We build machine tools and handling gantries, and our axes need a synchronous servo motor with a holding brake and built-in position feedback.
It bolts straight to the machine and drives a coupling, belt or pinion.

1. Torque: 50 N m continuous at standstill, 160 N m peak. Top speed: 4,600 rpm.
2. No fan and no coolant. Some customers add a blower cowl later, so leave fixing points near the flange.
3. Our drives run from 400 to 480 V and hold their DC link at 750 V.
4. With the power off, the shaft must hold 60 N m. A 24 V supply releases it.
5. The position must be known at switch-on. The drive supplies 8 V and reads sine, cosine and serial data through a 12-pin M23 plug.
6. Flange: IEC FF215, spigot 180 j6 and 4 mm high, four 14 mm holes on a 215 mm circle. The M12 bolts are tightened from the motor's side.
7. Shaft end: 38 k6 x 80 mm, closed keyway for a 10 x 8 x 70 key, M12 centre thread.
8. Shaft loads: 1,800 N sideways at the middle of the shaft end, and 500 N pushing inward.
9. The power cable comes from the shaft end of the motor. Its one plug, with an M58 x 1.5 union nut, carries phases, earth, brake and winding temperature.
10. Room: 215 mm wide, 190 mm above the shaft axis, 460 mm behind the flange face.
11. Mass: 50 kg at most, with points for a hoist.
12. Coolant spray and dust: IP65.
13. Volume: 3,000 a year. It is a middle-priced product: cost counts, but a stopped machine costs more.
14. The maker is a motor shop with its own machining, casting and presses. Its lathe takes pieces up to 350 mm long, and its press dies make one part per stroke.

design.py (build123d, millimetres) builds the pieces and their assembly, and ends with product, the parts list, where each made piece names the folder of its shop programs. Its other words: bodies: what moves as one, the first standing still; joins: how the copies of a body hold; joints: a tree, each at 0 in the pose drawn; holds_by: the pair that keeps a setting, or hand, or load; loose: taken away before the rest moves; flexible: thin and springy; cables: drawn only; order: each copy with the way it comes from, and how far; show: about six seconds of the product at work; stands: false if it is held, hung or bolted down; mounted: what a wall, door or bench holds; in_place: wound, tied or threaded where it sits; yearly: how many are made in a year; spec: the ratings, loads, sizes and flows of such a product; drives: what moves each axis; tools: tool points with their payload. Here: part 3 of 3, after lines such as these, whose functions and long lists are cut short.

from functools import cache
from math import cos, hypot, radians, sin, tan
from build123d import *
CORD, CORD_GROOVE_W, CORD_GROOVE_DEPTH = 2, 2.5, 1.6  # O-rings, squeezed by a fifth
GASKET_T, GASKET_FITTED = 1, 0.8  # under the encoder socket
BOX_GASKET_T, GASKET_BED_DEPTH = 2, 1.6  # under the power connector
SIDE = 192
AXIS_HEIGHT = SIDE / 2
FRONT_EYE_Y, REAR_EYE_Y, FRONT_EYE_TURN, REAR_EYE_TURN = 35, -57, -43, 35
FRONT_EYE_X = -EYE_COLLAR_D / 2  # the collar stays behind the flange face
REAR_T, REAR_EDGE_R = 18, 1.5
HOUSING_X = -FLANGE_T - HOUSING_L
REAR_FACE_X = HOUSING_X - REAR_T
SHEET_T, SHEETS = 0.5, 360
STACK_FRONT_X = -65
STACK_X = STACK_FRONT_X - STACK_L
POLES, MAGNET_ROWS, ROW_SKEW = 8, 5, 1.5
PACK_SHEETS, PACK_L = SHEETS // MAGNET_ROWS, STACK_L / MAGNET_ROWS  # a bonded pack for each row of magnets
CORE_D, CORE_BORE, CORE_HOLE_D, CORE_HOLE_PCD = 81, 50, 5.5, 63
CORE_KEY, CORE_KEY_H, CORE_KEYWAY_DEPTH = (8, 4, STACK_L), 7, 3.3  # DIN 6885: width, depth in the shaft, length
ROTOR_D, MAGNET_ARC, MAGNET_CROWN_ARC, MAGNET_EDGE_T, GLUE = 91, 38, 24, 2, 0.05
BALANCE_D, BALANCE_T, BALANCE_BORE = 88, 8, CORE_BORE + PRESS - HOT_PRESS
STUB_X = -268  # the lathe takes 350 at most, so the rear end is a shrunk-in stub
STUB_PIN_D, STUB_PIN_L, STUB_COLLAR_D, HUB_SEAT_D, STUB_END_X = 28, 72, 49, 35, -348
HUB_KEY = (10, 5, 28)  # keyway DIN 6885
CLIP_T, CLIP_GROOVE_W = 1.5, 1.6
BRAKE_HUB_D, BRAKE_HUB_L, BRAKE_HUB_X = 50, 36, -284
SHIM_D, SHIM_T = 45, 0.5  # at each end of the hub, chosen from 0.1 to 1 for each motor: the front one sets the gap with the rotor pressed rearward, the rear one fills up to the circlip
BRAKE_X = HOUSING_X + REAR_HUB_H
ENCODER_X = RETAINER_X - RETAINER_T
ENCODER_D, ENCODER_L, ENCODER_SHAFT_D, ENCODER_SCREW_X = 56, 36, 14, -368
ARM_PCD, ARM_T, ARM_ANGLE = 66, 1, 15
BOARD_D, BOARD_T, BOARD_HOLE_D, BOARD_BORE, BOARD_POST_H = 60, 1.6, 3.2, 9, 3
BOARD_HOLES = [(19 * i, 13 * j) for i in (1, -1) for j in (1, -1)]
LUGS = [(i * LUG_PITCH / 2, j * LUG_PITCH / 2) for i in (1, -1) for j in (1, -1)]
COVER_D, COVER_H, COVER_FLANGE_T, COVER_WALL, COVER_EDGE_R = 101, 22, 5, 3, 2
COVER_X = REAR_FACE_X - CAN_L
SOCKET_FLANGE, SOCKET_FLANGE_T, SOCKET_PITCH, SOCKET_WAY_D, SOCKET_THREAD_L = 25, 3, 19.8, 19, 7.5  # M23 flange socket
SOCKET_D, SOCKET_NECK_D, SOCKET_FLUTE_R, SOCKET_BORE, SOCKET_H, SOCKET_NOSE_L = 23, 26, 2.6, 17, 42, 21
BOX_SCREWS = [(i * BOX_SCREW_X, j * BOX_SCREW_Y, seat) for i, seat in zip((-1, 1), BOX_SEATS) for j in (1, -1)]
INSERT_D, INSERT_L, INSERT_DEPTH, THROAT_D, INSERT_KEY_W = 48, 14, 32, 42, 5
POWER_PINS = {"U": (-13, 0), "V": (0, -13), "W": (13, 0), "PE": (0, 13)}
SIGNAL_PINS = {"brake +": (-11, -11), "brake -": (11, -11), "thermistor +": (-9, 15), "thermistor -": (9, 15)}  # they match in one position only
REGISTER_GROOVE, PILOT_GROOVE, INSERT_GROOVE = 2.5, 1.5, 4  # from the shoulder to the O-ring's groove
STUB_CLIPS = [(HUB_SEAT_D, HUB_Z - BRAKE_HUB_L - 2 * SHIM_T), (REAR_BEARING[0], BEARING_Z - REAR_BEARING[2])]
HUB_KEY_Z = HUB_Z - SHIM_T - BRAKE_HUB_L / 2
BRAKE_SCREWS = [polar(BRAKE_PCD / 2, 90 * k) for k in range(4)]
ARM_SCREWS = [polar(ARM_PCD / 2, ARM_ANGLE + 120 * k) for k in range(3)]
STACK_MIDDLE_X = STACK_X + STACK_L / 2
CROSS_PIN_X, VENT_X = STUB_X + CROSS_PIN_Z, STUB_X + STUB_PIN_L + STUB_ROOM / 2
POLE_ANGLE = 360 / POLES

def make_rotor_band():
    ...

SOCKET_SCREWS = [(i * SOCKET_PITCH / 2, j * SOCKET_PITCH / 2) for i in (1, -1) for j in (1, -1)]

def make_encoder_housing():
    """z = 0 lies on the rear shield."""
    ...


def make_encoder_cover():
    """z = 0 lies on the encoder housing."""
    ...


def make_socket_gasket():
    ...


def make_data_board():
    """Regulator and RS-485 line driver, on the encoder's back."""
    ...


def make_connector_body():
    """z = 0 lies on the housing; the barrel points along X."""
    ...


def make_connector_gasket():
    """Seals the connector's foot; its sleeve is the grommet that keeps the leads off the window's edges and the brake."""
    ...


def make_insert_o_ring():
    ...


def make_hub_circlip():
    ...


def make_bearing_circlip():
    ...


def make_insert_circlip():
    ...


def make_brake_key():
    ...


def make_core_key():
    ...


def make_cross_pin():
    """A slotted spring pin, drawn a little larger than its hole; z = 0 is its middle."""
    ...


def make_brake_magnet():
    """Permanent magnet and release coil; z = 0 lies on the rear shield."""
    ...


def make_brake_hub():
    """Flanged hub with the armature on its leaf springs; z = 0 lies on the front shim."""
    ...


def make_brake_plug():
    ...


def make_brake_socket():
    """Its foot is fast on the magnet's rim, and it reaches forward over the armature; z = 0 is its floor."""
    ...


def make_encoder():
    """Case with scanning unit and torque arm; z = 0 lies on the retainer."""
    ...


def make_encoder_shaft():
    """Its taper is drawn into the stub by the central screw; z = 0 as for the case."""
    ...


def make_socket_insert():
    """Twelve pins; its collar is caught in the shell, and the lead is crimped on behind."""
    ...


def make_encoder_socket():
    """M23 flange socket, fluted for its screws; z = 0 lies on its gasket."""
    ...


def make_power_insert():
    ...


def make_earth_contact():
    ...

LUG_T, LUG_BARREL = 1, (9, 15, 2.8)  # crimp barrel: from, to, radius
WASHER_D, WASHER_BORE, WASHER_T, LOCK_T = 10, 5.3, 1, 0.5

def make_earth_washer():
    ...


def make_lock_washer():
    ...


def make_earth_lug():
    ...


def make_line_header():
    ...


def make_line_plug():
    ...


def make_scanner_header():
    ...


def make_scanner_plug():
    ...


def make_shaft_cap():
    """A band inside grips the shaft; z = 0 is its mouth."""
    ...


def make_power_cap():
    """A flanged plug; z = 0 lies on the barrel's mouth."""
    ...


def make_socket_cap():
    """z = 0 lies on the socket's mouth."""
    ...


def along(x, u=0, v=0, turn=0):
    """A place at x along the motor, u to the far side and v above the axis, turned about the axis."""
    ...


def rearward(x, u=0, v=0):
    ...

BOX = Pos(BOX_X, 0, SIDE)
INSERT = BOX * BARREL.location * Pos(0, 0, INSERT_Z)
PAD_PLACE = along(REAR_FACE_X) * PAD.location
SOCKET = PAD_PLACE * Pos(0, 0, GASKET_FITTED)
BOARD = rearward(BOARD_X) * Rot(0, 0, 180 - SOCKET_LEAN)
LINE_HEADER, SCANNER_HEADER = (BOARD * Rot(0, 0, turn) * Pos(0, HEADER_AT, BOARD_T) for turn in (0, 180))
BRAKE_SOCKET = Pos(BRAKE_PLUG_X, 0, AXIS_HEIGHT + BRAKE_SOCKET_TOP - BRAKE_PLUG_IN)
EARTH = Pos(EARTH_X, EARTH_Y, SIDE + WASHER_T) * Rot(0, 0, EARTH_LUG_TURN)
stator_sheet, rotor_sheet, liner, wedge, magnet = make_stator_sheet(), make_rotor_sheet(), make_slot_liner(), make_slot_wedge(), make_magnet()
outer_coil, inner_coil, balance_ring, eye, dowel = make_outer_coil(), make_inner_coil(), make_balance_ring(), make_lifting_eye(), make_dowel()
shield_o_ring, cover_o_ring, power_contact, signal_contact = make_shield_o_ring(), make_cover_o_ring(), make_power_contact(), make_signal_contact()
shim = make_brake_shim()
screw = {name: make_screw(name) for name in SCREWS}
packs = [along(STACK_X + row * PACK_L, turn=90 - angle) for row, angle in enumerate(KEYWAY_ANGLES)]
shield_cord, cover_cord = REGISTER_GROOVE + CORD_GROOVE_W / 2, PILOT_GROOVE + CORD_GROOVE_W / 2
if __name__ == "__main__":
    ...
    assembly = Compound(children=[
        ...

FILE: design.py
        Pos(CROSS_PIN_X, 0, AXIS_HEIGHT) * make_cross_pin(),  # Cross pin-1
        Pos(STACK_MIDDLE_X, 0, AXIS_HEIGHT + CORE_BORE / 2 - CORE_KEY[1]) * make_core_key(),  # Core key-1
        *[along(x) * balance_ring for x in (STACK_FRONT_X, STACK_X - BALANCE_T)],  # Balance ring
        *[pack * Pos(0, 0, k * SHEET_T) * rotor_sheet for pack in packs for k in range(PACK_SHEETS)],  # Rotor sheet
        *[pack * Pos(0, 0, GLUE) * Rot(0, 0, pole * POLE_ANGLE) * magnet for pack in packs for pole in range(POLES)],  # Magnet
        along(STACK_X) * make_rotor_band(),  # Rotor band-1
        Pos(STUB_X + HUB_KEY_Z, 0, AXIS_HEIGHT + HUB_SEAT_D / 2 - HUB_KEY[1]) * make_brake_key(),  # Brake key-1
        along(BRAKE_X) * make_brake_magnet(),  # Brake magnet-1
        along(BRAKE_HUB_X) * make_brake_hub(),  # Brake hub-1
        *[along(x) * shim for x in (BRAKE_HUB_X, BRAKE_HUB_X - BRAKE_HUB_L - SHIM_T)],  # Brake shim
        BRAKE_SOCKET * make_brake_socket(),  # Brake socket-1
        BRAKE_SOCKET * make_brake_plug(),  # Brake plug-1
        along(STUB_X + STUB_CLIPS[0][1] - CLIP_T) * make_hub_circlip(),  # Hub circlip-1
        along(STUB_X + STUB_CLIPS[1][1] - CLIP_T) * make_bearing_circlip(),  # Bearing circlip-1
        *[rearward(ENCODER_X, *spot) * screw["Brake screw"] for spot in BRAKE_SCREWS],  # Brake screw
        along(ENCODER_X) * make_encoder(),  # Encoder-1
        along(ENCODER_X) * make_encoder_shaft(),  # Encoder shaft-1
        rearward(ENCODER_SCREW_X) * screw["Encoder screw"],  # Encoder screw-1
        *[rearward(ENCODER_X - ARM_T, *spot) * screw["Small screw"] for spot in ARM_SCREWS],  # Small screw
        *[BOARD * Pos(x, y, BOARD_T) * screw["Small screw"] for x, y in BOARD_HOLES],  # Small screw
        BOARD * make_data_board(),  # Data board-1
        LINE_HEADER * make_line_header(),  # Line header-1
        LINE_HEADER * make_line_plug(),  # Line plug-1
        SCANNER_HEADER * make_scanner_header(),  # Scanner header-1
        SCANNER_HEADER * make_scanner_plug(),  # Scanner plug-1
        along(REAR_FACE_X) * make_encoder_housing(),  # Encoder housing-1
        along(COVER_X) * make_encoder_cover(),  # Encoder cover-1
        *[along(x) * cover_o_ring for x in (REAR_FACE_X - cover_cord, COVER_X + cover_cord)],  # Cover O-ring
        *[rearward(COVER_X - COVER_FLANGE_T, *spot) * screw["Cover screw"] for spot in LUGS],  # Cover screw
        PAD_PLACE * Pos(0, 0, (GASKET_FITTED - GASKET_T) / 2) * make_socket_gasket(),  # Socket gasket-1
        SOCKET * make_encoder_socket(),  # Encoder socket-1
        SOCKET * make_socket_insert(),  # Socket insert-1
        *[SOCKET * Pos(x, y, SOCKET_FLANGE_T) * screw["Socket screw"] for x, y in SOCKET_SCREWS],  # Socket screw
        SOCKET * Pos(0, 0, SOCKET_H) * make_socket_cap(),  # Socket cap-1
        EARTH * make_earth_lug(),  # Earth lug-1
        EARTH * Pos(0, 0, -WASHER_T) * make_earth_washer(),  # Earth washer-1
        EARTH * Pos(0, 0, LUG_T) * make_lock_washer(),  # Lock washer-1
        EARTH * Pos(0, 0, LUG_T + LOCK_T) * screw["Earth screw"],  # Earth screw-1
        BOX * Pos(0, 0, -(GASKET_BED_DEPTH + BOX_GASKET_T) / 2) * make_connector_gasket(),  # Connector gasket-1
        BOX * make_connector_body(),  # Connector body-1
        *[BOX * Pos(*spot) * screw["Long connector screw"] for spot in BOX_SCREWS[:2]],  # Long connector screw
        *[BOX * Pos(*spot) * screw["Short connector screw"] for spot in BOX_SCREWS[2:]],  # Short connector screw
        INSERT * make_power_insert(),  # Power insert-1
        INSERT * Pos(0, 0, INSERT_GROOVE + CORD_GROOVE_W / 2) * make_insert_o_ring(),  # Insert O-ring-1
        *[INSERT * Pos(*POWER_PINS[phase]) * power_contact for phase in "UVW"],  # Power contact
        INSERT * Pos(*POWER_PINS["PE"]) * make_earth_contact(),  # Earth contact-1
        *[INSERT * Pos(*spot) * signal_contact for spot in SIGNAL_PINS.values()],  # Signal contact
        INSERT * Pos(0, 0, INSERT_L) * make_insert_circlip(),  # Insert circlip-1
        INSERT * Pos(0, 0, INSERT_DEPTH) * make_power_cap(),  # Power cap-1
        Location((FRONT_EYE_X, FRONT_EYE_Y, SIDE), (0, 0, 90 + FRONT_EYE_TURN)) * eye,  # Lifting eye-1
        Location((HOUSING_X - REAR_T / 2, REAR_EYE_Y, SIDE), (0, 0, 90 + REAR_EYE_TURN)) * eye,  # Lifting eye-2
        along(0) * make_shaft_cap(),  # Shaft cap-1
    ])
